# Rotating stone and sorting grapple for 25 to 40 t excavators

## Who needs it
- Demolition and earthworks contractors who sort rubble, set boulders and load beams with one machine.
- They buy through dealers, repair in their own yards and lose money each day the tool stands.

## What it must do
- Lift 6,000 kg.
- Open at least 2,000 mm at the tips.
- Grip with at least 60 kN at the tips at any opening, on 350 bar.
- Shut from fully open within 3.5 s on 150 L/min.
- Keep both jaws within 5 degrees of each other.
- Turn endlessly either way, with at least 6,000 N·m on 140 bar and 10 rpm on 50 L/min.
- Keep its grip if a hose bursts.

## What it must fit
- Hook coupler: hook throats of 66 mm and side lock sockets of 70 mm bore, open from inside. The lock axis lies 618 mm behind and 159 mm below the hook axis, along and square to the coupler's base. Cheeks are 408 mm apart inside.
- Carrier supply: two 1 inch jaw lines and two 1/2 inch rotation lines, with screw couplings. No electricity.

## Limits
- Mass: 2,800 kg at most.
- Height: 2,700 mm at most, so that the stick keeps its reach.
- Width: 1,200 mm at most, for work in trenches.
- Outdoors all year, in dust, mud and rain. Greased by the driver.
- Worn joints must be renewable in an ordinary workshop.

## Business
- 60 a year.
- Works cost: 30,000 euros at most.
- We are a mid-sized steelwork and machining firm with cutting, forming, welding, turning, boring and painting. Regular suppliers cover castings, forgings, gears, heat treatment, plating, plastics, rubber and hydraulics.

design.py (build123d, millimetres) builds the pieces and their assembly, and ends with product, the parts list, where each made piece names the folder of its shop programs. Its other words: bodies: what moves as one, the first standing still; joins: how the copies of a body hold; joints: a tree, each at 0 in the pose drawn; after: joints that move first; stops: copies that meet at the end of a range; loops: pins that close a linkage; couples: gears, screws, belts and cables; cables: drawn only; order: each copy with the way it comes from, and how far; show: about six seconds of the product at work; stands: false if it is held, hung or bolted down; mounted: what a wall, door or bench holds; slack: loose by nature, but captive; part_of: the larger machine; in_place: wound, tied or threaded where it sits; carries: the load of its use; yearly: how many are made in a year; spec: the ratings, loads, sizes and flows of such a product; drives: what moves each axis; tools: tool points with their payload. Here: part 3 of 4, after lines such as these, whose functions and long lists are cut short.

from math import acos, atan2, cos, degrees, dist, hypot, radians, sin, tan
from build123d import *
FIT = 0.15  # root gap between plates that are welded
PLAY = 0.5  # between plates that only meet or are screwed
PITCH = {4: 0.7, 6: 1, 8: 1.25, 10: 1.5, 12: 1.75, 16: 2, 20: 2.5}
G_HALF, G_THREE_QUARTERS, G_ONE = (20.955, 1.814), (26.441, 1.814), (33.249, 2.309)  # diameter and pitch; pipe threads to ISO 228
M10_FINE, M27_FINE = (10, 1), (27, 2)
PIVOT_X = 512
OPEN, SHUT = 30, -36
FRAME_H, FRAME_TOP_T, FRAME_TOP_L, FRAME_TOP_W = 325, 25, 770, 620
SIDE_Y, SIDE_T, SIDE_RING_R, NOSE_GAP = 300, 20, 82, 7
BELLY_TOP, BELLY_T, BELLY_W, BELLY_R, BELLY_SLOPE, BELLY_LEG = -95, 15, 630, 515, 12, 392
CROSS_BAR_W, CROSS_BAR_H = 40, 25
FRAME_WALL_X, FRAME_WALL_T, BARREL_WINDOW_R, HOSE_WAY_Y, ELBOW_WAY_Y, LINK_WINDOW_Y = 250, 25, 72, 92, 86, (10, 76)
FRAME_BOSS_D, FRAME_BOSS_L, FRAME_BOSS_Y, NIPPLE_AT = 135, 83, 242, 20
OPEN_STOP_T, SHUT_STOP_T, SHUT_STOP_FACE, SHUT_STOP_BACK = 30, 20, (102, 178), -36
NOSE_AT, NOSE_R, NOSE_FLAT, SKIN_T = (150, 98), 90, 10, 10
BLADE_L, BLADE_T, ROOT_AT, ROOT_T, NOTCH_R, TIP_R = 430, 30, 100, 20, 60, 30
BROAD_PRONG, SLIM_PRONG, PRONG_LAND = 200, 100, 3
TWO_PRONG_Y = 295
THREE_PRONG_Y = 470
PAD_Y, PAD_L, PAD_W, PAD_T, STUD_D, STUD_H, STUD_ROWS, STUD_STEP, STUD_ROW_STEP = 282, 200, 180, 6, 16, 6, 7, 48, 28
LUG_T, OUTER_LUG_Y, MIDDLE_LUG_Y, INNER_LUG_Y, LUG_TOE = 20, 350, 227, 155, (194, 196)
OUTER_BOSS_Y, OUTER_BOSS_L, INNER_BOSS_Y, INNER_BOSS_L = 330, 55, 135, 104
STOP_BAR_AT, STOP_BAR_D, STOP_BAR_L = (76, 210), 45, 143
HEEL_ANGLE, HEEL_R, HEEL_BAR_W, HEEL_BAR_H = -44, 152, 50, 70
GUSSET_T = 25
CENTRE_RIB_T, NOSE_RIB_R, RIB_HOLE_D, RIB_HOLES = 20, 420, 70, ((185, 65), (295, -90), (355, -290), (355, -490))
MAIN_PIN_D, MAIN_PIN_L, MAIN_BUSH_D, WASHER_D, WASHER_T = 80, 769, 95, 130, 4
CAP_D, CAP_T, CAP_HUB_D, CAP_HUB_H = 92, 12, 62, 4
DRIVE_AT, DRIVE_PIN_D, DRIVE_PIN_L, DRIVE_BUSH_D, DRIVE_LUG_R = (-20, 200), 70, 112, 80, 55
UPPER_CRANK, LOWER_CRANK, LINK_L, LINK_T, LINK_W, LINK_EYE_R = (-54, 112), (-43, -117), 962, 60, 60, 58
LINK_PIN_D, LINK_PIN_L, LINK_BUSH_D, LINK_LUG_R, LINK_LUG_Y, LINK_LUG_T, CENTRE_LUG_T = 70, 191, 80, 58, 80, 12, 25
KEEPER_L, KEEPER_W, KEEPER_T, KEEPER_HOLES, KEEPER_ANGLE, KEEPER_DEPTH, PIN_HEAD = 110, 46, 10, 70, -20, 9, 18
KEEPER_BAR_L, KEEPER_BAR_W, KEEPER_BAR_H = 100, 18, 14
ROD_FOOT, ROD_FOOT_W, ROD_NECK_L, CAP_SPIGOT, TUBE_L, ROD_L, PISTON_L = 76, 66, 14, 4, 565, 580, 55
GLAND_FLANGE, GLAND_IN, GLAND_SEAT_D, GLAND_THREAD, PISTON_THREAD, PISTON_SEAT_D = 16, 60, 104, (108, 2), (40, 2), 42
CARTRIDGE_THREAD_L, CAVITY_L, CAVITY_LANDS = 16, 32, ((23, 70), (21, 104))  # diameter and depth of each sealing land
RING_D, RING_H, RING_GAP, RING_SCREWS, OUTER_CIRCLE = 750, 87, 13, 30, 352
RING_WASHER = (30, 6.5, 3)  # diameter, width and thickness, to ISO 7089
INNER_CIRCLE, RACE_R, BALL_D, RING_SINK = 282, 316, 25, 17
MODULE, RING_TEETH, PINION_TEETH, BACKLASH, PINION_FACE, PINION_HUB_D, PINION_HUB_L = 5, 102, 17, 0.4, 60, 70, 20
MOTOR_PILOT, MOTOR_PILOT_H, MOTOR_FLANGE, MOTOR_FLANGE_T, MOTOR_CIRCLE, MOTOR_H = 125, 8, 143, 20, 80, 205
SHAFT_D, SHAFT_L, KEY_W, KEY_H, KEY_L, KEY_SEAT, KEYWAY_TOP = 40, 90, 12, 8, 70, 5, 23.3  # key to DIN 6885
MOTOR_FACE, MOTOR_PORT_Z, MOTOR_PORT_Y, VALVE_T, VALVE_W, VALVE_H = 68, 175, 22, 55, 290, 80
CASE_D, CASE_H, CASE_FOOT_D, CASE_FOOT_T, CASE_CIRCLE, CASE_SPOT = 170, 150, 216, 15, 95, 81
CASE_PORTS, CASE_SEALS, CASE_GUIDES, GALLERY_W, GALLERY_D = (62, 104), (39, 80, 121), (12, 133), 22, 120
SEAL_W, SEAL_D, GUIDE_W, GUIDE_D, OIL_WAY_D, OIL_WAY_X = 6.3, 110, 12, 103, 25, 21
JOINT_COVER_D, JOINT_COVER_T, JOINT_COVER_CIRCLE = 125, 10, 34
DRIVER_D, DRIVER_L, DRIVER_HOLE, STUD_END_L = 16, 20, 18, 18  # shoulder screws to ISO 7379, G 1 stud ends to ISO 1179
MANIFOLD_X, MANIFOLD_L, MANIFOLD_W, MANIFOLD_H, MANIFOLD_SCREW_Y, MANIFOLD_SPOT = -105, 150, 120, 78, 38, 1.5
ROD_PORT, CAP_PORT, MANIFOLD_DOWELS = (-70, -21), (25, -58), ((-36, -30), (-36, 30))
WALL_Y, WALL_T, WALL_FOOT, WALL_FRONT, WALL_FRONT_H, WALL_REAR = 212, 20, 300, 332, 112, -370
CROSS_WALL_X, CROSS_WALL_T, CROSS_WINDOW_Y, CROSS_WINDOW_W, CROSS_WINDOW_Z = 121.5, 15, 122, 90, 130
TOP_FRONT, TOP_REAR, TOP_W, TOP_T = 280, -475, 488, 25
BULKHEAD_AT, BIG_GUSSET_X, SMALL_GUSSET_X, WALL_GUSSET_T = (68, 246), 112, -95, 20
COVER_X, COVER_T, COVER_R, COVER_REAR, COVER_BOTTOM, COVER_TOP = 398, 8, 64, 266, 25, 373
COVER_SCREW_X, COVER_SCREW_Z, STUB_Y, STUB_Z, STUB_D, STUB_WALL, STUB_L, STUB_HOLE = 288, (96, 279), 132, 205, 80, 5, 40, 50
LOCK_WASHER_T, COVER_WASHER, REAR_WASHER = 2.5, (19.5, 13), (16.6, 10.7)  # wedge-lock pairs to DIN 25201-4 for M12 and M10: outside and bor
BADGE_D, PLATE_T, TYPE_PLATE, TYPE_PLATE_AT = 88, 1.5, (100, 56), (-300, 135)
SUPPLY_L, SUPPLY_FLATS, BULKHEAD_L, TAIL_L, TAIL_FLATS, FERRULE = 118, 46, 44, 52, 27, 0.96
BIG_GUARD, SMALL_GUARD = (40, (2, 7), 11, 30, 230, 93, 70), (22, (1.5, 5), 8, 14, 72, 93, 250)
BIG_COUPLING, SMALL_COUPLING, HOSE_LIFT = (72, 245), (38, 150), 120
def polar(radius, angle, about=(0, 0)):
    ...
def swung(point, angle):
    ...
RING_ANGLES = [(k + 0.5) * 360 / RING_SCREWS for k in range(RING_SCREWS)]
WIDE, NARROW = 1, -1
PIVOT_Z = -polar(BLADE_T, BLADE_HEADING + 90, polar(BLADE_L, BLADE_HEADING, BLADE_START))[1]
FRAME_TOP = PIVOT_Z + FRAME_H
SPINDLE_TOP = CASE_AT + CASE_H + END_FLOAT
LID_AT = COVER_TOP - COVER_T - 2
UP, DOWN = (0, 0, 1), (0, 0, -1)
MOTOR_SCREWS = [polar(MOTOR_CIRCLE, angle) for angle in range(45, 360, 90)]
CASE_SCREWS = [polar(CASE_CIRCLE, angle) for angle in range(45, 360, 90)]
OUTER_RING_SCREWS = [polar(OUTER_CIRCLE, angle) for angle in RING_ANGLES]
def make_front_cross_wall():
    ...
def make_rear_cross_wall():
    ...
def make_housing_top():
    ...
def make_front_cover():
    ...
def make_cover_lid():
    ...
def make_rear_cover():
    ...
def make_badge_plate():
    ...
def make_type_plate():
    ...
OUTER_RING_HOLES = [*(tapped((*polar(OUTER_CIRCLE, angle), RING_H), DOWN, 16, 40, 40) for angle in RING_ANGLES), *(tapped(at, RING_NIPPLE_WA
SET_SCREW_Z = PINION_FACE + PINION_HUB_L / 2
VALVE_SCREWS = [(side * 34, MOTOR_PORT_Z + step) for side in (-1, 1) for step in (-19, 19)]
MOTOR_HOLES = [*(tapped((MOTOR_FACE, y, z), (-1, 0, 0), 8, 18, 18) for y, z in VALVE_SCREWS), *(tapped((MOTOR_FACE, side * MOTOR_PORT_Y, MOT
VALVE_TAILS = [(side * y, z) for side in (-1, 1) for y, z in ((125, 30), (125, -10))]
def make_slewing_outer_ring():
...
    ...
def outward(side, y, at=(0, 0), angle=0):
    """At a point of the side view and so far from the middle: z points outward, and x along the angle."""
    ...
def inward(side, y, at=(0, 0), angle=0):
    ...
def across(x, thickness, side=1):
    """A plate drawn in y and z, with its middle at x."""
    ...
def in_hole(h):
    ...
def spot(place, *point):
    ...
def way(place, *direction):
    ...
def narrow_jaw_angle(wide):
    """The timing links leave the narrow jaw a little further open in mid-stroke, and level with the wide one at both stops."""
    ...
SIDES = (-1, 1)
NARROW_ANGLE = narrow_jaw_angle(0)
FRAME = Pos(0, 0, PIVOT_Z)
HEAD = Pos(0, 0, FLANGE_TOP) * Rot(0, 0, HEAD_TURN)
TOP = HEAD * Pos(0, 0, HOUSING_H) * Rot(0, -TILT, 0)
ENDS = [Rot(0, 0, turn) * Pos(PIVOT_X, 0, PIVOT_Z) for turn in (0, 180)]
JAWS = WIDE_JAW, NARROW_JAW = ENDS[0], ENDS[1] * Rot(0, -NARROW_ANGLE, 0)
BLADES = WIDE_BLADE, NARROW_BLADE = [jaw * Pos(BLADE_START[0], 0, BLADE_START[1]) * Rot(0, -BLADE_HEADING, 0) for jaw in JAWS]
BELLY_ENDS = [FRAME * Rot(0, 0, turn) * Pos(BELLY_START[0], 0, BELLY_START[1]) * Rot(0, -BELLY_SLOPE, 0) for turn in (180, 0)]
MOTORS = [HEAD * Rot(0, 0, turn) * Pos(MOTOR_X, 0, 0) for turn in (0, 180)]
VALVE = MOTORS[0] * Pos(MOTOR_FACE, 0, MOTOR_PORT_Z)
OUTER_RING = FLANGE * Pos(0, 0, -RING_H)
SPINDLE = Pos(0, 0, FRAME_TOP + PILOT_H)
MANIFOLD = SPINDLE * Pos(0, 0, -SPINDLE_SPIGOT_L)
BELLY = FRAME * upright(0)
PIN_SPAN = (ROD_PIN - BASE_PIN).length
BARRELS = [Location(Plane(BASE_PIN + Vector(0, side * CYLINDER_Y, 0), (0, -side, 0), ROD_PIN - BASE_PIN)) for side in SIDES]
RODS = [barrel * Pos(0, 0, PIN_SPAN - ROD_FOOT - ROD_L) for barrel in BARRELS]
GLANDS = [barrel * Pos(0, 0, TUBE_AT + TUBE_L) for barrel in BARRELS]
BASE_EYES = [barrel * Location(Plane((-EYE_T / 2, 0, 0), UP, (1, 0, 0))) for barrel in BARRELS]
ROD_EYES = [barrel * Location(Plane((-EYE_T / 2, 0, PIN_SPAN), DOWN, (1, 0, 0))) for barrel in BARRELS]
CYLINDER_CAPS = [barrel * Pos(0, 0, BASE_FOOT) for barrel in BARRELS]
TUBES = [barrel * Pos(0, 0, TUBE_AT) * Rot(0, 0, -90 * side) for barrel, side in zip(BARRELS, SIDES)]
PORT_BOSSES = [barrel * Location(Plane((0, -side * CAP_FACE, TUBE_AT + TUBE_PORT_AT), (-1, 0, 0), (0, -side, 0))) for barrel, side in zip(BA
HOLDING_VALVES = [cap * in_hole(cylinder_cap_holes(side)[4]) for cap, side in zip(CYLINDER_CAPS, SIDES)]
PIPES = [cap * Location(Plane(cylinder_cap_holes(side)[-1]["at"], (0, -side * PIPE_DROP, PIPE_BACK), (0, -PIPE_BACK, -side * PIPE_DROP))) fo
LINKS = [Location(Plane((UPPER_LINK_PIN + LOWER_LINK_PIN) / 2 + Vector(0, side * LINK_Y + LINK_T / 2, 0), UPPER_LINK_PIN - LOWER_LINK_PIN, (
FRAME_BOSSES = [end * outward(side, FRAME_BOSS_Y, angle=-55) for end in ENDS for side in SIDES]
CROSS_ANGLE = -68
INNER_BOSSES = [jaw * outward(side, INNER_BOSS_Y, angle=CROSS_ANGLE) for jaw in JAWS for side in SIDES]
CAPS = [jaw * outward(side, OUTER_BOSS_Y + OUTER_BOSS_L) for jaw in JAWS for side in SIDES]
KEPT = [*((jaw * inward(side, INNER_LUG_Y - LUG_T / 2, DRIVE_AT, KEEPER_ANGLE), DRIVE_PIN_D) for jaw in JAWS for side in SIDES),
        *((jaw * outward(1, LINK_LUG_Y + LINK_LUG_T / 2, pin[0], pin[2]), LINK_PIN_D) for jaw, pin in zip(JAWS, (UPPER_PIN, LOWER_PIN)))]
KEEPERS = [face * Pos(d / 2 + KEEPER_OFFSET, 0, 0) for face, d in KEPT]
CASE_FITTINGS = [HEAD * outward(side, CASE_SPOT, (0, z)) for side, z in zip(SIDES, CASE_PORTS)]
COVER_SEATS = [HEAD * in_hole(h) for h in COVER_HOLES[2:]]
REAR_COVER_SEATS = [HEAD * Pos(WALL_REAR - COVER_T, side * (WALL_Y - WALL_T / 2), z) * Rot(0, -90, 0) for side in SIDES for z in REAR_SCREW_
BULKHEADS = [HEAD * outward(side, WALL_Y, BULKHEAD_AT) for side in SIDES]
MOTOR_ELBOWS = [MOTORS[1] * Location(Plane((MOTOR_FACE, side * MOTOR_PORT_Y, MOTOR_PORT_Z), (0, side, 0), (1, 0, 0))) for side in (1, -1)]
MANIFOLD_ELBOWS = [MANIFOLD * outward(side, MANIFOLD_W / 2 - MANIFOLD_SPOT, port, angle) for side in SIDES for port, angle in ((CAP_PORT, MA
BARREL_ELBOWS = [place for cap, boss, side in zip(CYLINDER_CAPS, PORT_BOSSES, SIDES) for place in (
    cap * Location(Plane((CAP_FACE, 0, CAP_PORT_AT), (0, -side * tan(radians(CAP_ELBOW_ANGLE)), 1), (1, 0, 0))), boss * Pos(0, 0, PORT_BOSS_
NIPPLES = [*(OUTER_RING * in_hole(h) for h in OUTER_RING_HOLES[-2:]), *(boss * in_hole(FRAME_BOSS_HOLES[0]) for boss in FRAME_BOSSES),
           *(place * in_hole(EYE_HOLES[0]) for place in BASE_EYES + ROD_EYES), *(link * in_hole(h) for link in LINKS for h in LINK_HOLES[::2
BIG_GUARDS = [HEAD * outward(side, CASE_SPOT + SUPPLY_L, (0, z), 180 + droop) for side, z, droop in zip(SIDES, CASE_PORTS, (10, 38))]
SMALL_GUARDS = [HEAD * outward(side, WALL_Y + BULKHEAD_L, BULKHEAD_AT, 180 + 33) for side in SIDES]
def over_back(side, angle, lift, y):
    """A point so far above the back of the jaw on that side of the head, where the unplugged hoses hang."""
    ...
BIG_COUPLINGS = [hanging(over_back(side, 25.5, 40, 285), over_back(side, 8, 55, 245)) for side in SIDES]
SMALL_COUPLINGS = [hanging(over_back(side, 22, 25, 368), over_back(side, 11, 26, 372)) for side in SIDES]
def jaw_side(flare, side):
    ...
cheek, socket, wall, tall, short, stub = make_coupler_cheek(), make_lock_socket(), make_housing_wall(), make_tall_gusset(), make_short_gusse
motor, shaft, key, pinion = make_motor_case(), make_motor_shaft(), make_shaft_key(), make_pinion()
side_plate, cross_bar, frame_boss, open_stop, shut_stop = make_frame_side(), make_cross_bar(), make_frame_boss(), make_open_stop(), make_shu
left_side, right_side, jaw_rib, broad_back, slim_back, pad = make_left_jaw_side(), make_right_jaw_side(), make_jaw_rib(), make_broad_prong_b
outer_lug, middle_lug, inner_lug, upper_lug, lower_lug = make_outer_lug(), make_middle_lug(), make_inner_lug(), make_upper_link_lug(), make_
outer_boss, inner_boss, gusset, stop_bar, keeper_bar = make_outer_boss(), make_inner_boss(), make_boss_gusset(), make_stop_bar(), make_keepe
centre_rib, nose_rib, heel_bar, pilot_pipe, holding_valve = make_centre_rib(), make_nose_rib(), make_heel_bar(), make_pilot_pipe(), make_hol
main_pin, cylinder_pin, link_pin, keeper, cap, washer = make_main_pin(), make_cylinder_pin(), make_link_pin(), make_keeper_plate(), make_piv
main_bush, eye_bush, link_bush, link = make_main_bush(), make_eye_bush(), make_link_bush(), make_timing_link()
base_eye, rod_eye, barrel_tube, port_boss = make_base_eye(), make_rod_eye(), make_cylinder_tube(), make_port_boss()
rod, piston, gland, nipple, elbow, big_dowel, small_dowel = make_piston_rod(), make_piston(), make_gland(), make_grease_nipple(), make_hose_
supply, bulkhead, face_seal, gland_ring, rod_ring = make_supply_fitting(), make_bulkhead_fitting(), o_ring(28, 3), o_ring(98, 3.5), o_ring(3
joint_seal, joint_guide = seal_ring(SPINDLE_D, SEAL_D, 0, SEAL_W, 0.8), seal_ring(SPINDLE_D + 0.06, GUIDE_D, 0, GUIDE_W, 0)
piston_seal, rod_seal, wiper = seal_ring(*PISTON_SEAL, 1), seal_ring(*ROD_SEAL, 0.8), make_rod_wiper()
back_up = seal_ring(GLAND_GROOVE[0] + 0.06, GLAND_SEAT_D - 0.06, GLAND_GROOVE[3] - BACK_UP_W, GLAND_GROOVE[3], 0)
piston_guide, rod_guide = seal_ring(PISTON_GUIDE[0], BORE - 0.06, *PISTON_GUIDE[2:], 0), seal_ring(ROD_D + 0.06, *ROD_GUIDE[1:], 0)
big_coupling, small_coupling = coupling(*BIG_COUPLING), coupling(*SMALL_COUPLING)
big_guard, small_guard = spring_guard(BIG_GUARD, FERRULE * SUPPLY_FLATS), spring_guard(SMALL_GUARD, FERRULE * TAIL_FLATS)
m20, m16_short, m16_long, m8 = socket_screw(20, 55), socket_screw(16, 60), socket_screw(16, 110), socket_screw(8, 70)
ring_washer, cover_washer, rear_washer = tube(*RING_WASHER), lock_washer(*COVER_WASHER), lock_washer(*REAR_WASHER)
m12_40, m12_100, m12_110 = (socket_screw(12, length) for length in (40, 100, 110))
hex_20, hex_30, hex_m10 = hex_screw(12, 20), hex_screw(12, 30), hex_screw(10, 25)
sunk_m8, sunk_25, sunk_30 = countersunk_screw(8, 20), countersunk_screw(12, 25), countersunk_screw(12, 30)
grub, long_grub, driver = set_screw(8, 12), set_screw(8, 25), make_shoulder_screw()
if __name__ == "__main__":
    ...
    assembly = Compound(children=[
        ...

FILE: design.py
        *[HEAD * upright(side * (WALL_Y - WALL_T / 2), WALL_T) * wall for side in SIDES],  # Housing wall
        HEAD * across(CROSS_WALL_X, CROSS_WALL_T) * make_front_cross_wall(),  # Front cross wall-1
        HEAD * across(-CROSS_WALL_X, CROSS_WALL_T) * make_rear_cross_wall(),  # Rear cross wall-1
        *[HEAD * across(BIG_GUSSET_X, WALL_GUSSET_T, side) * tall for side in SIDES],  # Tall gusset
        *[HEAD * across(SMALL_GUSSET_X, WALL_GUSSET_T, side) * short for side in SIDES],  # Short gusset
        TOP * Pos(0, 0, -TOP_T) * make_housing_top(),  # Housing top-1
        HEAD * make_front_cover(),  # Front cover-1
        HEAD * Pos(0, 0, LID_AT) * make_cover_lid(),  # Cover lid-1
        *[HEAD * Pos(COVER_X, side * STUB_Y, STUB_Z) * Rot(0, 90, 0) * stub for side in SIDES],  # Cover stub
        HEAD * Pos(COVER_X, 0, STUB_Z) * Rot(0, 90, 0) * make_badge_plate(),  # Badge plate-1
        HEAD * outward(1, WALL_Y, TYPE_PLATE_AT) * make_type_plate(),  # Type plate-1
        *[seat * cover_washer for seat in COVER_SEATS],  # Cover lock washer
        *[seat * Pos(0, 0, LOCK_WASHER_T) * hex_30 for seat in COVER_SEATS],  # Cover screw
        HEAD * across(WALL_REAR - COVER_T / 2, COVER_T) * make_rear_cover(),  # Rear cover-1
        *[seat * rear_washer for seat in REAR_COVER_SEATS],  # Rear cover lock washer
        *[seat * Pos(0, 0, LOCK_WASHER_T) * hex_m10 for seat in REAR_COVER_SEATS],  # Rear cover screw
        OUTER_RING * make_slewing_outer_ring(),  # Slewing outer ring-1
        Pos(0, 0, FRAME_TOP) * make_slewing_inner_ring(),  # Slewing inner ring-1
        Pos(0, 0, FRAME_TOP) * make_ring_seal(),  # Ring seal-1
        *[HEAD * Pos(*at) * ring_washer for at in OUTER_RING_SCREWS],  # Ring washer
        *[HEAD * Pos(*at, RING_WASHER[2]) * m16_short for at in OUTER_RING_SCREWS],  # Outer ring screw
        *[Pos(*polar(INNER_CIRCLE, angle + 90), FRAME_TOP + RING_H - RING_SINK) * m16_long for angle in RING_ANGLES],  # Inner ring screw
        *[place * motor for place in MOTORS],  # Motor case
        *[place * shaft for place in MOTORS],  # Motor shaft
        *[place * key for place in MOTORS],  # Shaft key
        *[place * Pos(0, 0, -SHAFT_L) * pinion for place in MOTORS],  # Pinion
        *[place * Pos(SHAFT_D / 2 - KEY_SEAT + KEY_H + 12, 0, SET_SCREW_Z - SHAFT_L) * Rot(0, 90, 0) * grub for place in MOTORS],  # Pinion set screw
        *[place * Pos(*at, MOTOR_FLANGE_T) * m12_40 for place in MOTORS for at in MOTOR_SCREWS],  # Motor screw
        VALVE * make_rotation_valve(),  # Rotation valve-1
        *[VALVE * Pos(VALVE_T, y, z - MOTOR_PORT_Z) * Rot(0, 90, 0) * m8 for y, z in VALVE_SCREWS],  # Valve screw
        SPINDLE * make_joint_spindle(),  # Joint spindle-1
        HEAD * make_joint_case(),  # Joint case-1
        *[HEAD * Pos(0, 0, z) * joint_seal for z in CASE_SEALS],  # Joint seal
        *[HEAD * Pos(0, 0, z) * joint_guide for z in CASE_GUIDES],  # Joint guide ring
        SPINDLE * Pos(0, 0, SPINDLE_TOP) * make_joint_cover(),  # Joint cover-1
        *[SPINDLE * Pos(*at, SPINDLE_TOP + JOINT_COVER_T - 0.04) * sunk_m8 for at in JOINT_COVER_SCREWS],  # Joint cover screw
        *[HEAD * Pos(*at, CASE_FOOT_T) * m12_40 for at in CASE_SCREWS],  # Case screw
        *[SPINDLE * Pos(*at) * driver for at in SPINDLE_SCREWS],  # Spindle screw
        MANIFOLD * make_manifold(),  # Manifold-1
        *[MANIFOLD * Pos(side * OIL_WAY_X, 0, -FACE_SEAL_H / 2) * face_seal for side in SIDES],  # Manifold O-ring
        *[MANIFOLD * Pos(0, side * MANIFOLD_SCREW_Y, -MANIFOLD_H) * Rot(180, 0, 0) * m12_100 for side in SIDES],  # Manifold screw
        *[MANIFOLD * Pos(*at, -11) * small_dowel for at in MANIFOLD_DOWELS],  # Manifold dowel

        MANIFOLD * in_hole(MANIFOLD_HOLES[-1]) * screw_plug(G_HALF, 26, 14, 10),  # Manifold plug-1
        *[place * supply for place in CASE_FITTINGS],  # Supply fitting
        *[place * bulkhead for place in BULKHEADS],  # Bulkhead fitting
        *[place * elbow for place in MOTOR_ELBOWS + MANIFOLD_ELBOWS + BARREL_ELBOWS],  # Hose elbow
        *[place * big_guard for place in BIG_GUARDS],  # Jaw line guard
        *[place * small_guard for place in SMALL_GUARDS],  # Rotation line guard
        *[place * big_coupling for place in BIG_COUPLINGS],  # Jaw line coupling
        *[place * small_coupling for place in SMALL_COUPLINGS],  # Rotation line coupling
        *[place * nipple for place in NIPPLES],  # Grease nipple
        Pos(0, 0, FRAME_TOP - FRAME_TOP_T) * make_frame_top(),  # Frame top-1
        *[FRAME * upright(side * (SIDE_Y - SIDE_T / 2), SIDE_T) * side_plate for side in SIDES],  # Frame side
        BELLY * make_belly_plate(),  # Belly plate-1
        BELLY * make_hatch_cover(),  # Hatch cover-1
        *[BELLY * in_hole(h) * Pos(0, 0, -0.06) * sunk_25 for h in HATCH_HOLES],  # Hatch screw
        *[end * Pos(CROSS_BAR_W / 2 + 4, 0, -BELLY_T - FIT) * cross_bar for end in BELLY_ENDS],  # Cross bar
        FRAME * across(FRAME_WALL_X, FRAME_WALL_T) * make_cap_end_wall(),  # Cap end wall-1
        FRAME * across(-FRAME_WALL_X, FRAME_WALL_T) * make_rod_end_wall(),  # Rod end wall-1
        *[place * frame_boss for place in FRAME_BOSSES],  # Frame boss
        *[place * main_bush for place in FRAME_BOSSES],  # Main bush
        *[end * upright(side * (SIDE_Y + OPEN_STOP_T / 2), OPEN_STOP_T) * open_stop for end in ENDS for side in SIDES],  # Open stop
        *[end * upright(side * (SIDE_Y + SHUT_STOP_T / 2), SHUT_STOP_T) * shut_stop for end in ENDS for side in SIDES],  # Shut stop
        WIDE_JAW * upright(0) * make_wide_nose(),  # Wide nose-1
        WIDE_JAW * upright(0) * make_wide_outer_skin(),  # Wide outer skin-1
        WIDE_JAW * upright(0) * make_wide_inner_skin(),  # Wide inner skin-1
        WIDE_BLADE * across(ROOT_AT - ROOT_T / 2, ROOT_T) * make_wide_root_plate(),  # Wide root plate-1
        WIDE_BLADE * make_three_prong_blade(),  # Three-prong blade-1
        NARROW_JAW * upright(0) * make_narrow_nose(),  # Narrow nose-1
        NARROW_JAW * upright(0) * make_narrow_outer_skin(),  # Narrow outer skin-1
        NARROW_JAW * upright(0) * make_narrow_inner_skin(),  # Narrow inner skin-1
        NARROW_BLADE * across(ROOT_AT - ROOT_T / 2, ROOT_T) * make_narrow_root_plate(),  # Narrow root plate-1
        NARROW_BLADE * make_two_prong_blade(),  # Two-prong blade-1
        *[jaw * jaw_side(flare, -1) * left_side for jaw, flare in zip(JAWS, (WIDE, NARROW))],  # Left jaw side
        *[jaw * jaw_side(flare, 1) * right_side for jaw, flare in zip(JAWS, (WIDE, NARROW))],  # Right jaw side
        *[jaw * upright(0, CENTRE_RIB_T) * centre_rib for jaw in JAWS],  # Centre rib
        *[jaw * upright(y, SKIN_T) * jaw_rib for jaw in JAWS for y in RIB_YS],  # Jaw rib
        *[jaw * upright(y, SKIN_T) * nose_rib for jaw in JAWS for y in NOSE_RIB_YS],  # Nose rib
        *[place * upright(y, BROAD_PRONG) * broad_back for place, y in ((WIDE_BLADE, 0), (NARROW_BLADE, -TWO_PRONG_Y), (NARROW_BLADE, TWO_PRONG_Y))],  # Broad prong back
        *[WIDE_BLADE * upright(side * THREE_PRONG_Y, SLIM_PRONG) * slim_back for side in SIDES],  # Slim prong back
        *[place * Pos(PAD_L / 2 + 10, y, 0) * Rot(180, 0, 0) * pad for place, y in ((WIDE_BLADE, 0), (NARROW_BLADE, -PAD_Y), (NARROW_BLADE, PAD_Y))],  # Grip pad
        *[jaw * upright(side * OUTER_LUG_Y, LUG_T) * outer_lug for jaw in JAWS for side in SIDES],  # Outer lug
        *[jaw * upright(side * MIDDLE_LUG_Y, LUG_T) * middle_lug for jaw in JAWS for side in SIDES],  # Middle lug
        *[jaw * upright(side * INNER_LUG_Y, LUG_T) * inner_lug for jaw in JAWS for side in SIDES],  # Inner lug
        *[WIDE_JAW * upright(side * LINK_LUG_Y, LINK_LUG_T) * upper_lug for side in SIDES],  # Upper link lug
        *[NARROW_JAW * upright(side * LINK_LUG_Y, LINK_LUG_T) * lower_lug for side in SIDES],  # Lower link lug
        WIDE_JAW * upright(0, CENTRE_LUG_T) * make_upper_centre_lug(),  # Upper centre lug-1
        NARROW_JAW * upright(0, CENTRE_LUG_T) * make_lower_centre_lug(),  # Lower centre lug-1
        *[jaw * outward(side, OUTER_BOSS_Y) * outer_boss for jaw in JAWS for side in SIDES],  # Outer boss
        *[place * inner_boss for place in INNER_BOSSES],  # Inner boss
        *[jaw * upright(side * (OUTER_LUG_Y + (LUG_T + GUSSET_T) / 2), GUSSET_T) * gusset for jaw in JAWS for side in SIDES],  # Boss gusset
        *[jaw * outward(side, MIDDLE_LUG_Y - LUG_T / 2, STOP_BAR_AT) * stop_bar for jaw in JAWS for side in SIDES],  # Stop bar
        *[jaw * upright(side * (MIDDLE_LUG_Y + OUTER_LUG_Y) / 2, HEEL_BAR_L) * Rot(0, 0, HEEL_ANGLE) * Pos(HEEL_R - HEEL_BAR_W / 2, HEEL_BAR_H / 2) * heel_bar for jaw in JAWS for side in SIDES],  # Heel bar
        *[place * Pos((KEEPER_W + KEEPER_BAR_W) / 2 + 2, 0, 0) * keeper_bar for place in KEEPERS[:4]],  # Keeper bar
        *[jaw * inward(1, MAIN_PIN_L / 2, angle=CROSS_ANGLE) * main_pin for jaw in JAWS],  # Main pin
        *[place * Pos(CROSS_SCREW_SEAT, 0, CROSS_SCREW_Z) * Rot(0, 90, 0) * m12_110 for place in INNER_BOSSES],  # Cross screw
        *[end * outward(side, FRAME_BOSS_Y + FRAME_BOSS_L + PLAY) * washer for end in ENDS for side in SIDES],  # Thrust washer
        *[place * cap for place in CAPS],  # Pivot cap
        *[place * Pos(0, 0, CAP_T - 0.06) * sunk_30 for place in CAPS],  # Cap screw
        *[face * Pos(0, 0, PIN_HEAD - 0.25) * Rot(180, 0, 0) * cylinder_pin for face, _ in KEPT[:4]],  # Cylinder pin
        *[face * Pos(0, 0, PIN_HEAD - 0.25) * Rot(180, 0, 0) * link_pin for face, _ in KEPT[4:]],  # Link pin
        *[place * keeper for place in KEEPERS],  # Keeper plate
        *[place * Pos(0, side * KEEPER_HOLES / 2, KEEPER_T) * hex_30 for place in KEEPERS[:4] for side in SIDES],  # Keeper screw
        *[place * Pos(0, side * KEEPER_HOLES / 2, KEEPER_T) * hex_20 for place in KEEPERS[4:] for side in SIDES],  # Link keeper screw
        *[place * link for place in LINKS],  # Timing link
        *[place * Pos(end * LINK_L / 2, 0, 0) * link_bush for place in LINKS for end in SIDES],  # Link bush
        *[place * base_eye for place in BASE_EYES],  # Base eye
        *[place * rod_eye for place in ROD_EYES],  # Rod eye
        *[place * eye_bush for place in BASE_EYES + ROD_EYES],  # Eye bush
        CYLINDER_CAPS[0] * make_left_cylinder_cap(),  # Left cylinder cap-1
        CYLINDER_CAPS[1] * make_right_cylinder_cap(),  # Right cylinder cap-1
        *[place * holding_valve for place in HOLDING_VALVES],  # Holding valve
        *[place * pilot_pipe for place in PIPES],  # Pilot pipe
        *[place * barrel_tube for place in TUBES],  # Cylinder tube
        *[place * port_boss for place in PORT_BOSSES],  # Port boss
        *[place * gland for place in GLANDS],  # Gland
        *[place * Pos(0, 0, (sum(GLAND_GROOVE[2:]) - BACK_UP_W) / 2) * gland_ring for place in GLANDS],  # Gland O-ring
        *[place * back_up for place in GLANDS],  # Back-up ring
        *[place * rod_guide for place in GLANDS],  # Rod guide ring
        *[place * rod_seal for place in GLANDS],  # Rod seal
        *[place * wiper for place in GLANDS],  # Rod wiper
        *[place * rod for place in RODS],  # Piston rod
        *[place * Pos(0, 0, sum(ROD_O_RING[2:]) / 2) * rod_ring for place in RODS],  # Rod O-ring
        *[place * piston for place in RODS],  # Piston
        *[place * Pos(PISTON_THREAD[0] / 2 + 25, 0, PISTON_LOCK_Z) * Rot(0, 90, 0) * long_grub for place in RODS],  # Piston set screw
        *[place * piston_seal for place in RODS],  # Piston seal
        *[place * piston_guide for place in RODS],  # Piston guide ring
    ])


# ---------------------------------------------------------------- the product

S355, HB450, ALLOY, CASE_STEEL, BRONZE = "structural steel S355", "wear steel 450 HB", "alloy steel 42CrMo4", "case-hardening steel 16MnCr5", "phosphor bronze"
RED, OXIDE, BLUE_GREY, BLUE, HOSE = "#d8433c paint", "#8e5244 paint", "#47587a paint", "#8299c8 paint", "black rubber"
JAW_BAR, HOLDING_BAR, RAM_PEAK, PAYLOAD_KG = 350, 455, 274000, 6000
RING_UNIT = "four-point ball slewing ring 750 x 100, 102 internal teeth module 5, with centring diameters"
MOTOR_UNIT = "hydraulic orbital motor 315 cm3, 200 bar, 40 mm keyed shaft"


def copies(name, *numbers):
    return [f"{name}-{k}" for k in numbers]


def upto(name, last, first=1):
    return copies(name, *range(first, last + 1))


def made(material, finish, *names, **more):
    return {name: {"folder": name.lower().replace(" ", "_").replace("-", "_"), "material": material, "finish": finish, **more} for name in names}


def female(holes):
    return [{"male": False, "d": h["tap"], "pitch": h["pitch"], "from": h["at"], "to": list(Vector(h["at"]) + Vector(h["along"]) * h["tap_depth"])} for h in holes]


def thread(size, z0, z1, male=True):
    return [{"male": male, "d": size[0], "pitch": size[1], "from": [0, 0, z0], "to": [0, 0, z1]}]


def steel_part(name, grams, finish="zinc steel", **more):
    return {"bought": name, "material": "steel", "finish": finish, "grams": grams, **more}


def seal_part(name, grams, material="TPU", **more):
    return {"bought": name, "material": material, "finish": "black rubber", "grams": grams, **more}


def joined(how, piece, *others):
    return [[piece, other, how] for other in others]


def put(names, direction, travel, place=Location()):
    return {"put": [names] if isinstance(names, str) else names, "from": way(place, *direction), "travel": travel}


def led(names, *moves, place=Location()):
    return {"put": [names] if isinstance(names, str) else names, "path": [way(place, *move) for move in moves]}


def pair(name, place, travel, first=1):
    """Two copies that come from either side."""
    return [put(f"{name}-{first + k}", (0, side, 0), travel, place) for k, side in enumerate(SIDES)]


def fitted(name, places, travel, first=1):
    """Copies that each come in along their own axis."""
    return [put(f"{name}-{first + k}", UP, travel, place) for k, place in enumerate(places)]


def group(name, *steps):
    return {"group": name, "steps": list(steps)}


JAW_NAMES = ["Wide", "Narrow"]
JAW_BLADES = ["Three-prong blade-1", "Two-prong blade-1"]
JAW_BACKS = [["Broad prong back-1", *upto("Slim prong back", 2)], copies("Broad prong back", 2, 3)]
JAW_PADS = [["Grip pad-1"], copies("Grip pad", 2, 3)]
LINK_LUGS = [[f"{crank} centre lug-1", *upto(f"{crank} link lug", 2)] for crank in ("Upper", "Lower")]
CAP_NAMES = ["Left cylinder cap-1", "Right cylinder cap-1"]


def jaw_plates(j):
    return [f"{JAW_NAMES[j]} {plate}-1" for plate in ("nose", "inner skin", "outer skin", "root plate")]


def jaw_ribs(j):
    """Each rib with its y, from the middle outward."""
    ribs = [(f"{name}-{j * len(ys) + k + 1}", y) for name, ys in (("Centre rib", [0]), ("Jaw rib", RIB_YS), ("Nose rib", NOSE_RIB_YS)) for k, y in enumerate(ys)]
    return dict(sorted(ribs, key=lambda rib: abs(rib[1])))


def jaw_welds(j):
    """The ribs go into the shell from its open sides, and each is welded all round before the next; the side plates then shut the box."""
    nose, inner, outer, root = jaw_plates(j)
    sides = [f"{hand} jaw side-{j + 1}" for hand in ("Left", "Right")]
    welds = [*joined("weld", nose, inner, outer, *LINK_LUGS[j]), *joined("weld", inner, JAW_BLADES[j], *LINK_LUGS[j]), [outer, root, "weld"],
             *joined("weld", JAW_BLADES[j], root, *JAW_BACKS[j], *JAW_PADS[j]), *joined("weld", root, *JAW_BACKS[j])]
    for web in (*jaw_ribs(j), *sides):
        welds += joined("weld", web, nose, inner, outer, *(() if web.startswith("Nose") else (root, JAW_BLADES[j])))
    for k in (2 * j + 1, 2 * j + 2):
        lugs = [f"{which} lug-{k}" for which in ("Outer", "Middle", "Inner")]
        welds += [*joined("weld", nose, *lugs), *joined("weld", inner, *lugs), *joined("weld", f"Inner boss-{k}", *lugs[1:]), *joined("weld", f"Stop bar-{k}", *lugs[:2]), *joined("weld", f"Heel bar-{k}", *lugs[:2]),
                  *joined("weld", f"Outer boss-{k}", lugs[0], f"Boss gusset-{k}"), [f"Boss gusset-{k}", nose, "weld"], [f"Keeper bar-{k}", lugs[2], "weld"]]
    return welds


def jaw_steps(j):
    nose, inner, outer, root = jaw_plates(j)
    jaw, blade_place, saddle, first = JAWS[j], BLADES[j], (-0.84, 0, 0.545), 2 * j + 1
    return [put(inner, UP, 10), put(JAW_BLADES[j], (1, 0, 0), 100, blade_place), put(nose, (0, 1, 0), 1100), put(root, UP, 200, blade_place), put(outer, (1, 0, 0), 700, jaw),
            *(put(rib, (0, -1 if y < 0 else 1, 0), 650, jaw) for rib, y in jaw_ribs(j).items()),
            put(JAW_BACKS[j], (1, 0, 0), 400, blade_place), put(JAW_PADS[j], DOWN, 400, blade_place), *(put(name, saddle, 500, jaw) for name in LINK_LUGS[j]),
            put(copies("Inner lug", first, first + 1), saddle, 500, jaw), put(copies("Keeper bar", first, first + 1), UP, 250, jaw), put(copies("Middle lug", first, first + 1), saddle, 500, jaw),
            *pair("Inner boss", jaw, 450, first), *pair("Heel bar", jaw, 350, first), put(copies("Outer lug", first, first + 1), saddle, 500, jaw), *pair("Stop bar", jaw, 350, first), *pair("Outer boss", jaw, 250, first), *pair("Boss gusset", jaw, 200, first),
            put(f"Left jaw side-{j + 1}", (0, -1, 0), 200, jaw), put(f"Right jaw side-{j + 1}", (0, 1, 0), 200, jaw)]


def jaw_body(j):
    both = (2 * j + 1, 2 * j + 2)
    return [*jaw_plates(j), JAW_BLADES[j], *JAW_BACKS[j], *JAW_PADS[j], *LINK_LUGS[j], *jaw_ribs(j),
            *(f"{name}-{j + 1}" for name in ("Left jaw side", "Right jaw side", "Main pin", "Link pin")), f"Keeper plate-{5 + j}", *copies("Link keeper screw", *both), *upto("Keeper screw", 4 * j + 4, 4 * j + 1),
            *(copy for name in ("Outer lug", "Middle lug", "Inner lug", "Outer boss", "Inner boss", "Boss gusset", "Stop bar", "Heel bar", "Keeper bar", "Cross screw", "Pivot cap", "Cap screw", "Cylinder pin", "Keeper plate") for copy in copies(name, *both))]


def hang_jaw(j):
    first = 2 * j + 1
    return [put(f"Main pin-{j + 1}", (0, -1, 0), 1000), *pair("Pivot cap", JAWS[j], 200, first), *pair("Cap screw", JAWS[j], 200, first),
            *(led(f"Cross screw-{first + k}", (*polar(125, CROSS_ANGLE)[:1], 0, polar(125, CROSS_ANGLE)[1]), (0, 0, -150), (0, side * 500, 0), place=JAWS[j]) for k, side in enumerate(SIDES))]


def keep_pin(name, k, length, out):
    """A pin goes in along its axis, its keeper slides into the slot."""
    face, screws = KEPT[k][0], copies("Keeper screw", 2 * k + 1, 2 * k + 2) if k < 4 else copies("Link keeper screw", 2 * k - 7, 2 * k - 6)
    return [{"put": [name], "path": [way(face, 0, 0, length), *out]}, {"put": [f"Keeper plate-{k + 1}"], "path": [way(face, 0, 0, 0.2), *keeper_way(k, out)]},
            {"put": screws, "path": [way(face, 0, 0, 31), *keeper_way(k, out)]}]


def keeper_way(k, out):
    along = way(KEPT[k][0], 0, 90, 0)
    return [[v * (1 if along[2] * out[0][2] > 0 else -1) for v in along], *out]


def cylinder_steps(k):
    barrel, opened = BARRELS[k - 1], lambda *names: {"put": [f"{name}-{k}" for name in names], "in_place": "opened"}
    return [group(f"barrel {k}", put(f"Cylinder tube-{k}", UP, 10), put(CAP_NAMES[k - 1], DOWN, 60, barrel), put(f"Base eye-{k}", DOWN, 60, barrel), put(f"Port boss-{k}", UP, 60, PORT_BOSSES[k - 1]),
                  put(f"Pilot pipe-{k}", (-1, 0, 0), 60, barrel), put(f"Eye bush-{k}", UP, 100, BASE_EYES[k - 1]), put(f"Grease nipple-{6 + k}", DOWN, 40, barrel),
                  put(f"Holding valve-{k}", UP, 100, HOLDING_VALVES[k - 1]), *fitted("Hose elbow", BARREL_ELBOWS[2 * k - 2:2 * k], 60, 5 + 2 * k)),
            group(f"gland {k}", put(f"Gland-{k}", UP, 10), opened("Rod guide ring", "Rod seal", "Rod wiper", "Back-up ring"), opened("Gland O-ring")),
            group(f"piston {k}", put(f"Piston-{k}", UP, 10), opened("Piston seal")),
            group(f"rod {k}", put(f"Piston rod-{k}", UP, 10), put(f"Rod eye-{k}", UP, 60, barrel), put(f"Eye bush-{2 + k}", UP, 100, ROD_EYES[k - 1]), put(f"Grease nipple-{8 + k}", UP, 40, barrel),
                  put(f"@gland {k}", DOWN, 450, barrel), opened("Rod O-ring"), put(f"@piston {k}", DOWN, 80, barrel), put(f"Piston set screw-{k}", (1, 0, 0), 60, barrel), opened("Piston guide ring")),
            group(f"cylinder {k}", put(f"@barrel {k}", UP, 10), put(f"@rod {k}", UP, 450, barrel))]


def hose(d, finish, *through):
    return {"d": d, "finish": finish, "through": [[body, [round(v, 1) for v in at], [round(v, 3) for v in direction]] for body, at, direction in through]}


def leaves(body, place, *end):
    """A hose leaves a straight fitting along its z, and an elbow along its x."""
    return body, spot(place, *end), way(place, *((0, 0, 1) if not end[0] else (1, 0, 0)))


def enters(body, place, *end):
    body, at, direction = leaves(body, place, *end)
    return body, at, [-v for v in direction]


def guarded(place, guard):
    """The hose's way through its spring guard."""
    bend = guard[4] * radians(guard[5])
    stations = [along_guard(guard, s) for s in (0, bend / 3, 2 * bend / 3, bend, guard_length(guard))]
    return [("head", spot(place, *at), way(place, *heading)) for at, heading in stations]


def supply_hoses(side):
    k = side > 0
    passing = lambda body, x, y, z, *direction: (body, spot(FRAME, side * x, y, z), (side * direction[0], *direction[1:]))
    lying = lambda body, angle, lift, y, inward: (body, over_back(side, angle, lift, y), (side * sin(radians(angle)), inward, -cos(radians(angle))))
    (big_body, big), (small_body, small) = (f"jaw coupling {k + 1}", BIG_COUPLINGS[k]), (f"rotation coupling {k + 1}", SMALL_COUPLINGS[k])
    cap = Vector(spot(big, 0, 0, BIG_COUPLING[1]))
    return [hose(BIG_GUARD[0], HOSE, *guarded(BIG_GUARDS[k], BIG_GUARD), passing(big_body, 400, 400, 275, 0.4, 0.6, -0.6), passing(big_body, 560, 440, 222, 1, -0.1, -0.05),
                 lying(big_body, 48, 24, 360, -0.35), enters(big_body, big * Rot(180, 0, 0), 0, 0, 0)),
            hose(SMALL_GUARD[0], HOSE, *guarded(SMALL_GUARDS[k], SMALL_GUARD), passing(small_body, 262, 355, 345, -0.05, 0.35, -1), passing(small_body, 330, 450, 245, 0.7, 0.45, -0.3),
                 passing(small_body, 560, 480, 210, 1, -0.1, -0.02), lying(small_body, 48, 15, 400, -0.3), enters(small_body, small * Rot(180, 0, 0), 0, 0, 0)),
            hose(4, "zinc steel", (big_body, Vector(spot(big, 0, 0, 0.72 * BIG_COUPLING[1])) + Vector(0, -26, 0), (0, -0.3, -1)), (big_body, cap + Vector(-side * 14, -12, -75), (0, 1, 0)),
                 enters(big_body, big, 0, 0, BIG_COUPLING[1]))]


def motor_hoses(side):
    """Each feed sweeps across the housing to the valve's far port. The rear motor faces the other way, so its hoses cross over the rotary joint for both motors to turn alike."""
    k, on_head = side > 0, lambda x, y, z, *direction: ("head", spot(HEAD, x, side * y, z), way(HEAD, direction[0], side * direction[1], direction[2]))
    feed, link_line = (VALVE * Pos(0, y, z) * Rot(0, -90, 0) for y, z in (VALVE_TAILS[2 - 2 * k], VALVE_TAILS[2 * k + 1]))
    return [hose(20, HOSE, leaves("head", BULKHEADS[k] * Rot(180, 0, 0), 0, 0, WALL_T + 25), on_head(BULKHEAD_AT[0], 5, 237 + side * 13, 0, -1, -0.08),
                 on_head(106, -87, 226 + side * 4, 1, -1, -0.25), enters("head", feed, 0, 0, TAIL_L)),
            hose(20, HOSE, leaves("head", link_line, 0, 0, TAIL_L), on_head(CROSS_WALL_X, 112, 168, -1, -0.35, 0), on_head(0, 0, 195 + side * 13, -0.6, -1, 0),
                 on_head(-CROSS_WALL_X, -126, 172, -1, -0.55, 0), on_head(-228, -162, 175, -1, 0, 0), enters("head", MOTOR_ELBOWS[not k], ELBOW_L, 0, ELBOW_H))]


def cylinder_hoses(side):
    """The closing hose, 670 long, hangs in a bight beside the link; the opening hose, 510 long, rolls round the barrel. Neither bends under R 90 in the whole stroke."""
    k, tail, on_frame = side > 0, (ELBOW_L, 0, ELBOW_H), lambda x, y, z, *direction: ("frame", spot(FRAME, x, side * y, z), (direction[0], side * direction[1], direction[2]))
    return [hose(21, HOSE, leaves("frame", MANIFOLD_ELBOWS[2 * k], *tail), on_frame(-51, 88, 39, 0.25, 0.08, -0.96), on_frame(87, 105, -45, 0.98, 0.06, 0.19), on_frame(227, 107, 60, 0.63, 0, 0.77),
                 enters(f"barrel {k + 1}", BARREL_ELBOWS[2 * k], *tail)),
            hose(21, HOSE, leaves("frame", MANIFOLD_ELBOWS[2 * k + 1], *tail), on_frame(115, 89, 243, 0.77, 0.21, -0.6), on_frame(145, 135, 137, -0.37, 0.49, -0.79), on_frame(48, 184, 82, -0.97, 0.18, -0.11),
                 enters(f"barrel {k + 1}", BARREL_ELBOWS[2 * k + 1], *tail))]


def oil(start, end, bore):
    return {"of": "oil", "bar": JAW_BAR, "in": start, "out": end, "bore": bore}


def locked(cover, numbers, direction, travel):
    """A cover's screws, each with its lock washer slipped on beforehand."""
    return [step for k in numbers for step in (group(f"{cover.lower()} screw {k}", put(f"{cover} screw-{k}", UP, 10), put(f"{cover} lock washer-{k}", [-v for v in direction], 40, HEAD)),
                                               put(f"@{cover.lower()} screw {k}", direction, travel, HEAD))]


def round_the_flange(name):
    """From above, but for those under the edges of the housing's top, which come from the side."""
    those = lambda test: [f"{name}-{k + 1}" for k, (_, y) in enumerate(OUTER_RING_SCREWS) if test(y)]
    return [put(those(lambda y: not WALL_Y < abs(y) < TOP_W / 2), UP, 500),
            *(led(those(lambda y: WALL_Y < side * y < TOP_W / 2), (0, 0, 65), (0, side * 300, 0), place=HEAD) for side in SIDES)]


def stroke(angle):
    """How far the rods come out to bring the wide jaw to an angle, in whole tenths."""
    wide, narrow = swung(DRIVE_AT, angle), swung(DRIVE_AT, narrow_jaw_angle(angle))
    return int(10 * (hypot(2 * PIVOT_X + wide[0] + narrow[0], wide[1] - narrow[1]) - PIN_SPAN)) / 10


STROKE_IN, STROKE_OUT = stroke(OPEN), stroke(SHUT)
TIP = spot(WIDE_BLADE, BLADE_L, 0, 0)
FRAME_WALLS = ["Cap end wall-1", "Rod end wall-1"]
FRAME_WELDMENT = ["Frame top-1", "Belly plate-1", *upto("Frame side", 2), *upto("Cross bar", 2), *FRAME_WALLS, *upto("Frame boss", 4), *upto("Open stop", 4), *upto("Shut stop", 4)]
HOSE_ENDS = [*upto("Jaw line coupling", 2), *upto("Rotation line coupling", 2)]
HOSE_END_BODIES = [f"{line} coupling {k}" for line in ("jaw", "rotation") for k in (1, 2)]
GUARD_ENDS = [guarded(place, guard)[-1][1:] for places, guard in ((BIG_GUARDS, BIG_GUARD), (SMALL_GUARDS, SMALL_GUARD)) for place in places]
PLUGGED_IN = {f"{body}.turn": HOSE_LIFT for body in HOSE_END_BODIES}

product = {
    "name": "Rotating stone and sorting grapple",
    "yearly": 60,
    "pieces": {
        **made(S355, BLUE_GREY, "Coupler base", "Lock socket", "Housing top"),
        **made(HB450, BLUE_GREY, "Coupler cheek"),
        **made(HB450, RED, "Timing link", "Upper link lug", "Lower link lug", "Upper centre lug", "Lower centre lug"),
        **made(S355, RED, "Ring flange", "Housing wall", "Front cross wall", "Rear cross wall", "Tall gusset", "Short gusset", "Front cover", "Cover lid", "Cover stub", "Rear cover",
               "Frame top", "Frame side", "Belly plate", "Hatch cover", "Cross bar", "Cap end wall", "Rod end wall", "Frame boss", "Open stop", "Shut stop", "Wide root plate", "Narrow root plate",
               "Centre rib", "Jaw rib", "Nose rib", "Outer lug", "Middle lug", "Inner lug", "Outer boss", "Inner boss", "Boss gusset", "Heel bar", "Keeper bar", "Keeper plate", "Pivot cap"),
        **made(HB450, RED, "Wide nose", "Narrow nose"),
        **made(HB450, OXIDE, "Wide outer skin", "Narrow outer skin", "Wide inner skin", "Narrow inner skin", "Left jaw side", "Right jaw side",
               "Three-prong blade", "Two-prong blade", "Broad prong back", "Slim prong back", "Grip pad"),
        **made(S355, OXIDE, "Base eye", "Rod eye", "Left cylinder cap", "Right cylinder cap", "Port boss", "Pilot pipe"),
        **made(S355, OXIDE, "Cylinder tube", threads=thread(GLAND_THREAD, TUBE_L - TUBE_THREAD_L, TUBE_L, False)),
        **made("ductile iron", "blackened steel", "Gland", threads=thread(GLAND_THREAD, 2 - TUBE_THREAD_L, -RELIEF_W)),
        **made("steel C45", "steel", "Piston", threads=thread(PISTON_THREAD, 0, ROD_THREAD_L, False)),
        **made("steel C45", "chrome", "Piston rod", threads=thread(PISTON_THREAD, 0, ROD_THREAD_L)),
        **made(S355, "zinc steel", "Joint cover", "Manifold"),
        **made("ductile iron", "zinc steel", "Joint case"),
        **made(ALLOY, "chrome", "Joint spindle"),
        **made(ALLOY, "blackened steel", "Main pin", "Link pin"),
        **made(ALLOY, RED, "Cylinder pin", "Stop bar"),
        **made(CASE_STEEL, "steel", "Pinion", "Main bush", "Eye bush", "Link bush"),
        **made(BRONZE, "bronze", "Thrust washer"),
        **made("aluminium 5052-H32", BLUE, "Badge plate"),
        **made("aluminium 5052-H32", "aluminium", "Type plate"),
        "Slewing outer ring": steel_part(RING_UNIT, 78000, RED, threads=female(OUTER_RING_HOLES)),
        "Slewing inner ring": steel_part(RING_UNIT, 70000, "steel"),
        "Ring seal": seal_part("lip seal profile for a 5 mm groove, 630 mm across", 160, "rubber NBR"),
        "Motor case": steel_part(MOTOR_UNIT, 18500, "black paint", threads=female(MOTOR_HOLES)),
        "Motor shaft": steel_part(MOTOR_UNIT, 3000, "steel"),
        "Shaft key": steel_part("parallel key DIN 6885 A 12 x 8 x 70", 50, "steel"),
        "Rotation valve": steel_part("flange-on motor valve with two 170 bar cross-port reliefs and two flow regulators, 50 L/min", 10000),
        "Holding valve": steel_part(f"three-port counterbalance cartridge valve M27x2, 460 bar, 150 L/min, set to {HOLDING_BAR} bar", 350, threads=thread(M27_FINE, 0, -CARTRIDGE_THREAD_L)),
        "Spindle screw": steel_part("shoulder screw ISO 7379 16 x 20, M12", 80, "blackened steel", threads=thread((12, PITCH[12]), 0, -18)),
        "Cover lock washer": steel_part("wedge-lock washer pair DIN 25201-4 for M12, 13 x 19.5 x 2.5", 3),
        "Rear cover lock washer": steel_part("wedge-lock washer pair DIN 25201-4 for M10, 10.7 x 16.6 x 2.5", 2),
        "Ring plug": steel_part("screw plug DIN 908 G 3/4", 85, threads=thread(G_THREE_QUARTERS, 0, -16)),
        "Manifold plug": steel_part("screw plug G 1/2 with captive seal, 400 bar", 50, threads=thread(G_HALF, 0, -14)),
        "Supply fitting": steel_part("straight hose fitting G 1 with crimped ferrule, 350 bar", 900, threads=thread(G_ONE, 0, -STUD_END_L)),
        "Bulkhead fitting": steel_part("bulkhead hose fitting G 1/2 with crimped ferrule", 300, threads=thread(G_HALF, 0, -WALL_T)),
        "Hose elbow": steel_part("adjustable hose elbow G 1/2 with crimped ferrule, 350 bar", 350, threads=thread(G_HALF, 0, -14)),
        "Jaw line coupling": steel_part("hydraulic screw coupling 1 inch with dust cap, 350 bar", 3200),
        "Rotation line coupling": steel_part("hydraulic screw coupling 1/2 inch with dust cap", 600),
        "Jaw line guard": steel_part("flat spring guard for 1 inch hose", 680),
        "Rotation line guard": steel_part("flat spring guard for 1/2 inch hose", 240),
        "Grease nipple": steel_part("grease nipple DIN 71412 M10x1", 7, threads=thread(M10_FINE, 0, -5.5)),
        "Joint seal": seal_part("rotary shaft seal 100 x 110 x 6.3, 350 bar", 12),
        "Piston seal": seal_part("double-acting piston seal 100 x 86 x 10, 500 bar", 22),
        "Rod seal": seal_part("rod seal 60 x 70 x 8, 400 bar", 9),

        "Rod wiper": seal_part("rod wiper ISO 6195 A 60 x 68 x 5", 5),
        "Back-up ring": seal_part("split back-up ring 98.4 x 104 x 1.4", 3, "PTFE", flexible=True),
        "Joint guide ring": seal_part("split guide band 100 x 103 x 12", 12, "PTFE", flexible=True),
        "Piston guide ring": seal_part("split guide band 97 x 100 x 16", 16, "PTFE", flexible=True),
        "Rod guide ring": seal_part("split guide band 60 x 63 x 20", 12, "PTFE", flexible=True),
        # Screws are class 10.9. Those of the front and rear covers stand on wedge-lock washers; all others but the slewing ring's take thread adhesive, as do the glands. O-rings are NBR of 90 Shore.
        **{name: {"bought": size} for name, size in {
            "Head screw": "ISO4762 M20x55", "Head dowel": "ISO2338 20x50", "Cover screw": "ISO4017 M12x30", "Rear cover screw": "ISO4017 M10x25", "Inner ring screw": "ISO4762 M16x110",
            "Pinion set screw": "ISO4026 M8x12", "Motor screw": "ISO4762 M12x40", "Valve screw": "ISO4762 M8x70", "Joint cover screw": "ISO10642 M8x20", "Case screw": "ISO4762 M12x40",
            "Piston set screw": "ISO4026 M8x25", "Manifold screw": "ISO4762 M12x100", "Manifold dowel": "ISO2338 8x20", "Hatch screw": "ISO10642 M12x25", "Cross screw": "ISO4762 M12x110", "Cap screw": "ISO10642 M12x30",
            "Manifold O-ring": "ORING 28x3", "Gland O-ring": "ORING 98x3.5", "Rod O-ring": "ORING 38x2.5"}.items()},
        "Outer ring screw": {"bought": "ISO4762 M16x60", "finish": RED},
        "Ring washer": {"bought": "ISO7089 M16", "finish": RED},  # hardened, 300 HV
        "Keeper screw": {"bought": "ISO4017 M12x30", "finish": RED},
        "Link keeper screw": {"bought": "ISO4017 M12x20", "finish": RED},
    },
    "bodies": {
        "head": ["Coupler base-1"],
        "frame": [*FRAME_WELDMENT, *upto("Main bush", 4), *upto("Thrust washer", 4), *upto("Grease nipple", 6, 3), "Slewing inner ring-1", "Ring seal-1", *upto("Inner ring screw", RING_SCREWS), "Joint spindle-1", "Joint cover-1",
                  *upto("Joint cover screw", 3), *upto("Spindle screw", 6), "Manifold-1", *upto("Manifold O-ring", 2), *upto("Manifold screw", 2), *upto("Manifold dowel", 2), "Manifold plug-1",
                  *upto("Hose elbow", 6, 3), "Hatch cover-1", *upto("Hatch screw", 4)],
        "wide jaw": jaw_body(0),
        "narrow jaw": jaw_body(1),
        **{f"rotor {k}": [f"{name}-{k}" for name in ("Motor shaft", "Shaft key", "Pinion", "Pinion set screw")] for k in (1, 2)},
        **{f"link {k}": [f"Timing link-{k}", *copies("Link bush", 2 * k - 1, 2 * k), *copies("Grease nipple", 9 + 2 * k, 10 + 2 * k)] for k in (1, 2)},
        **{f"barrel {k}": [*(f"{name}-{k}" for name in ("Base eye", "Eye bush", "Holding valve", "Pilot pipe", "Cylinder tube", "Port boss", "Gland", "Gland O-ring", "Back-up ring", "Rod guide ring", "Rod seal", "Rod wiper")),
                           CAP_NAMES[k - 1], f"Grease nipple-{6 + k}", *copies("Hose elbow", 5 + 2 * k, 6 + 2 * k)] for k in (1, 2)},
        **{f"rod {k}": [*(f"{name}-{k}" for name in ("Rod eye", "Piston rod", "Rod O-ring", "Piston", "Piston set screw", "Piston seal", "Piston guide ring")), f"Eye bush-{2 + k}", f"Grease nipple-{8 + k}"] for k in (1, 2)},
        **{body: [end] for body, end in zip(HOSE_END_BODIES, HOSE_ENDS)},
    },
    # The rod eyes are friction welded and the pilot pipes TIG welded. All other welds are MAG: full-penetration butt welds, and fillets with a 7 mm throat on load-bearing plate
    # (10 mm round the base eyes). The centre lugs are bevelled by hand and welded through, and so are the frame's sides and shut stops at the pivot bosses.
    # Wear plate, rods and stop bars are preheated. Beads and bevels are left off
    "joins": [
        *joined("weld", "Coupler base-1", *upto("Coupler cheek", 2)), *([f"Coupler cheek-{k}", f"Lock socket-{k}", "weld"] for k in (1, 2)),
        *joined("weld", "Ring flange-1", *upto("Housing wall", 2), "Front cross wall-1", "Rear cross wall-1", *upto("Tall gusset", 2), *upto("Short gusset", 2)),
        *(each for k in (1, 2) for each in joined("weld", f"Housing wall-{k}", "Housing top-1", "Front cross wall-1", "Rear cross wall-1", f"Tall gusset-{k}", f"Short gusset-{k}")),
        *joined("press", "Housing top-1", *upto("Head dowel", 2)), *joined("weld", "Front cover-1", "Cover lid-1", *upto("Cover stub", 2)),
        ["Front cover-1", "Badge plate-1", "glue"], ["Housing wall-2", "Type plate-1", "glue"],
        *joined("weld", "Belly plate-1", *upto("Cross bar", 2), *FRAME_WALLS, *upto("Shut stop", 4)), *joined("weld", "Frame top-1", *FRAME_WALLS), *joined("press", "Manifold-1", *upto("Manifold dowel", 2)),
        *(each for k, other in ((1, 4), (2, 3)) for each in joined("weld", f"Frame side-{k}", "Frame top-1", "Belly plate-1", *FRAME_WALLS,
                                                                   *(copy for name in ("Frame boss", "Open stop", "Shut stop") for copy in copies(name, k, other)))),
        *([f"Frame boss-{k}", f"{name}-{k}", how] for name, how in (("Shut stop", "weld"), ("Main bush", "press")) for k in range(1, 5)),
        *jaw_welds(0), *jaw_welds(1),
        # Each guard is wound on over its hose, and its end turns are squeezed onto the ferrule
        *([f"{fitting} fitting-{k}", f"{line} line guard-{k}", "crimp"] for fitting, line in (("Supply", "Jaw"), ("Bulkhead", "Rotation")) for k in (1, 2)),
        *(each for k in (1, 2) for each in (*joined("press", f"Timing link-{k}", *copies("Link bush", 2 * k - 1, 2 * k)), *joined("weld", CAP_NAMES[k - 1], f"Base eye-{k}", f"Cylinder tube-{k}", f"Pilot pipe-{k}"),
                                            *joined("weld", f"Port boss-{k}", f"Cylinder tube-{k}", f"Pilot pipe-{k}"), [f"Piston rod-{k}", f"Rod eye-{k}", "weld"],
                                            [f"Base eye-{k}", f"Eye bush-{k}", "press"], [f"Rod eye-{k}", f"Eye bush-{2 + k}", "press"])),
    ],
    "joints": [
        {"name": "rotation", "type": "hinge", "on": "head", "moves": "frame", "at": [0, 0, FRAME_TOP], "axis": [0, 0, 1], "after": PLUGGED_IN},
        {"name": "wide jaw", "type": "hinge", "on": "frame", "moves": "wide jaw", "at": [PIVOT_X, 0, PIVOT_Z], "axis": [0, -1, 0], "range": [SHUT, OPEN]},
        {"name": "narrow jaw", "type": "hinge", "on": "frame", "moves": "narrow jaw", "at": [-PIVOT_X, 0, PIVOT_Z], "axis": [0, 1, 0], "range": [narrow_jaw_angle(end) - NARROW_ANGLE for end in (SHUT, OPEN)]},
        *({"name": f"motor {k}", "type": "hinge", "on": "head", "moves": f"rotor {k}", "at": spot(MOTORS[k - 1], 0, 0, 0), "axis": [0, 0, 1]} for k in (1, 2)),
        *({"name": f"link pin {k}", "type": "hinge", "on": "wide jaw", "moves": f"link {k}", "at": spot(LINKS[k - 1], LINK_L / 2, 0, LINK_T / 2), "axis": [0, 1, 0]} for k in (1, 2)),
        *({"name": f"base pin {k}", "type": "hinge", "on": "wide jaw", "moves": f"barrel {k}", "at": spot(BARRELS[k - 1], 0, 0, 0), "axis": [0, 1, 0]} for k in (1, 2)),
        *({"name": f"stroke {k}", "type": "slide", "on": f"barrel {k}", "moves": f"rod {k}", "at": spot(GLANDS[k - 1], 0, 0, 0), "axis": way(BARRELS[k - 1], *UP),
           "range": [STROKE_IN, STROKE_OUT], "after": PLUGGED_IN} for k in (1, 2)),
        *({"name": body, "type": "ball", "on": "head", "moves": body, "at": at, "axis": [-side * v for v in along], "slack": True} for body, (at, along), side in zip(HOSE_END_BODIES, GUARD_ENDS, 2 * SIDES)),
    ],
    "loops": [*({"between": [f"link {k}", "narrow jaw"], "at": spot(LINKS[k - 1], -LINK_L / 2, 0, LINK_T / 2), "axis": [0, 1, 0]} for k in (1, 2)),
              *({"between": [f"rod {k}", "narrow jaw"], "at": spot(BARRELS[k - 1], 0, 0, PIN_SPAN), "axis": [0, 1, 0]} for k in (1, 2))],
    "couples": [{"follows": f"motor {k}", "drive": "rotation", "ratio": RING_TEETH / PINION_TEETH, "between": [f"Pinion-{k}", "Slewing inner ring-1"]} for k in (1, 2)],
    "stops": [{"joint": "stroke 1", "at": STROKE_IN, "between": ["Stop bar-1", "Open stop-1"]}, {"joint": "stroke 1", "at": STROKE_OUT, "between": ["Heel bar-1", "Shut stop-1"]}],
    # Jaws: two pistons at 320 to 350 bar on 150 L/min give 74 kN at the tips when open, 90 kN in mid-stroke and 78 kN when shut.
    # Rotation: 2 x 315 cm3 x 6 at 140 bar and 83%, relieved at 170 bar. Both motors give this together, though one is named
    "drives": [{"joint": "rotation", "by": ["Motor case-1", "Motor shaft-1"], "rated": 7000, "peak": 8500, "speed": 75},
               *({"joint": f"stroke {k}", "by": [f"Cylinder tube-{k}", f"Piston-{k}"], "rated": 250000, "peak": RAM_PEAK, "speed": 159} for k in (1, 2))],
    "tools": [{"on": "Three-prong blade-1", "at": TIP, "payload_kg": PAYLOAD_KG}],
    # Supply, all from the excavator; its hydraulic lock lever cuts both circuits. There is no electric part.
    #   Jaw lines, 350 bar, 150 L/min: couplings, 1 inch hoses, rotary joint, manifold, four 1/2 inch hoses, both cylinders with a holding valve in each cap.
    #   Rotation lines, 140 bar, 50 L/min: couplings, 1/2 inch hoses, bulkheads, valve on the front motor, two hoses to the rear motor.
    #   The 1/2 inch hoses are compact hose to ISO 18752: 350 bar with a least bend of R 90 for the jaws, 210 bar with R 70 for rotation.
    "cables": [each for side in SIDES for each in (*supply_hoses(side), *motor_hoses(side), *cylinder_hoses(side))],
    # Weldments are bored and painted before bushes, dowels and plates go on. Grease holds the thrust washers until the main pins are in.
    # Seals are stretched or folded into their grooves, threaded pieces are turned in, and each hose goes on with its fittings
    "order": [
        group("frame", put("Belly plate-1", UP, 10), put(upto("Cross bar", 2), DOWN, 60), put(FRAME_WALLS, UP, 100), *pair("Frame side", Location(), 100), put("Frame top-1", UP, 100),
              *fitted("Frame boss", FRAME_BOSSES, 150), *(step for name in ("Open stop", "Shut stop") for j in (0, 1) for step in pair(name, ENDS[j], 100, 2 * j + 1)),
              *fitted("Main bush", FRAME_BOSSES, 150), *fitted("Thrust washer", FRAME_BOSSES, 80), *fitted("Grease nipple", NIPPLES[2:6], 80, 3)),
        *(group(f"link {k}", put(f"Timing link-{k}", UP, 10), put(copies("Link bush", 2 * k - 1, 2 * k), UP, 80, LINKS[k - 1]), *fitted("Grease nipple", NIPPLES[8 + 2 * k:10 + 2 * k], 30, 9 + 2 * k)) for k in (1, 2)),
        group("wide jaw", *jaw_steps(0), put(["@link 1"], (-1, 0, 0), 300, LINKS[0]), put(["@link 2"], (-1, 0, 0), 300, LINKS[0]), *keep_pin("Link pin-1", 4, 600, [[0, 0, 200]])),
        group("narrow jaw", *jaw_steps(1)),
        *cylinder_steps(1), *cylinder_steps(2),
        group("manifold", put("Manifold-1", UP, 10), put(upto("Manifold O-ring", 2), UP, 30), put(upto("Manifold dowel", 2), UP, 30), put("Manifold plug-1", (-1, 0, 0), 40), *fitted("Hose elbow", MANIFOLD_ELBOWS, 60, 3)),
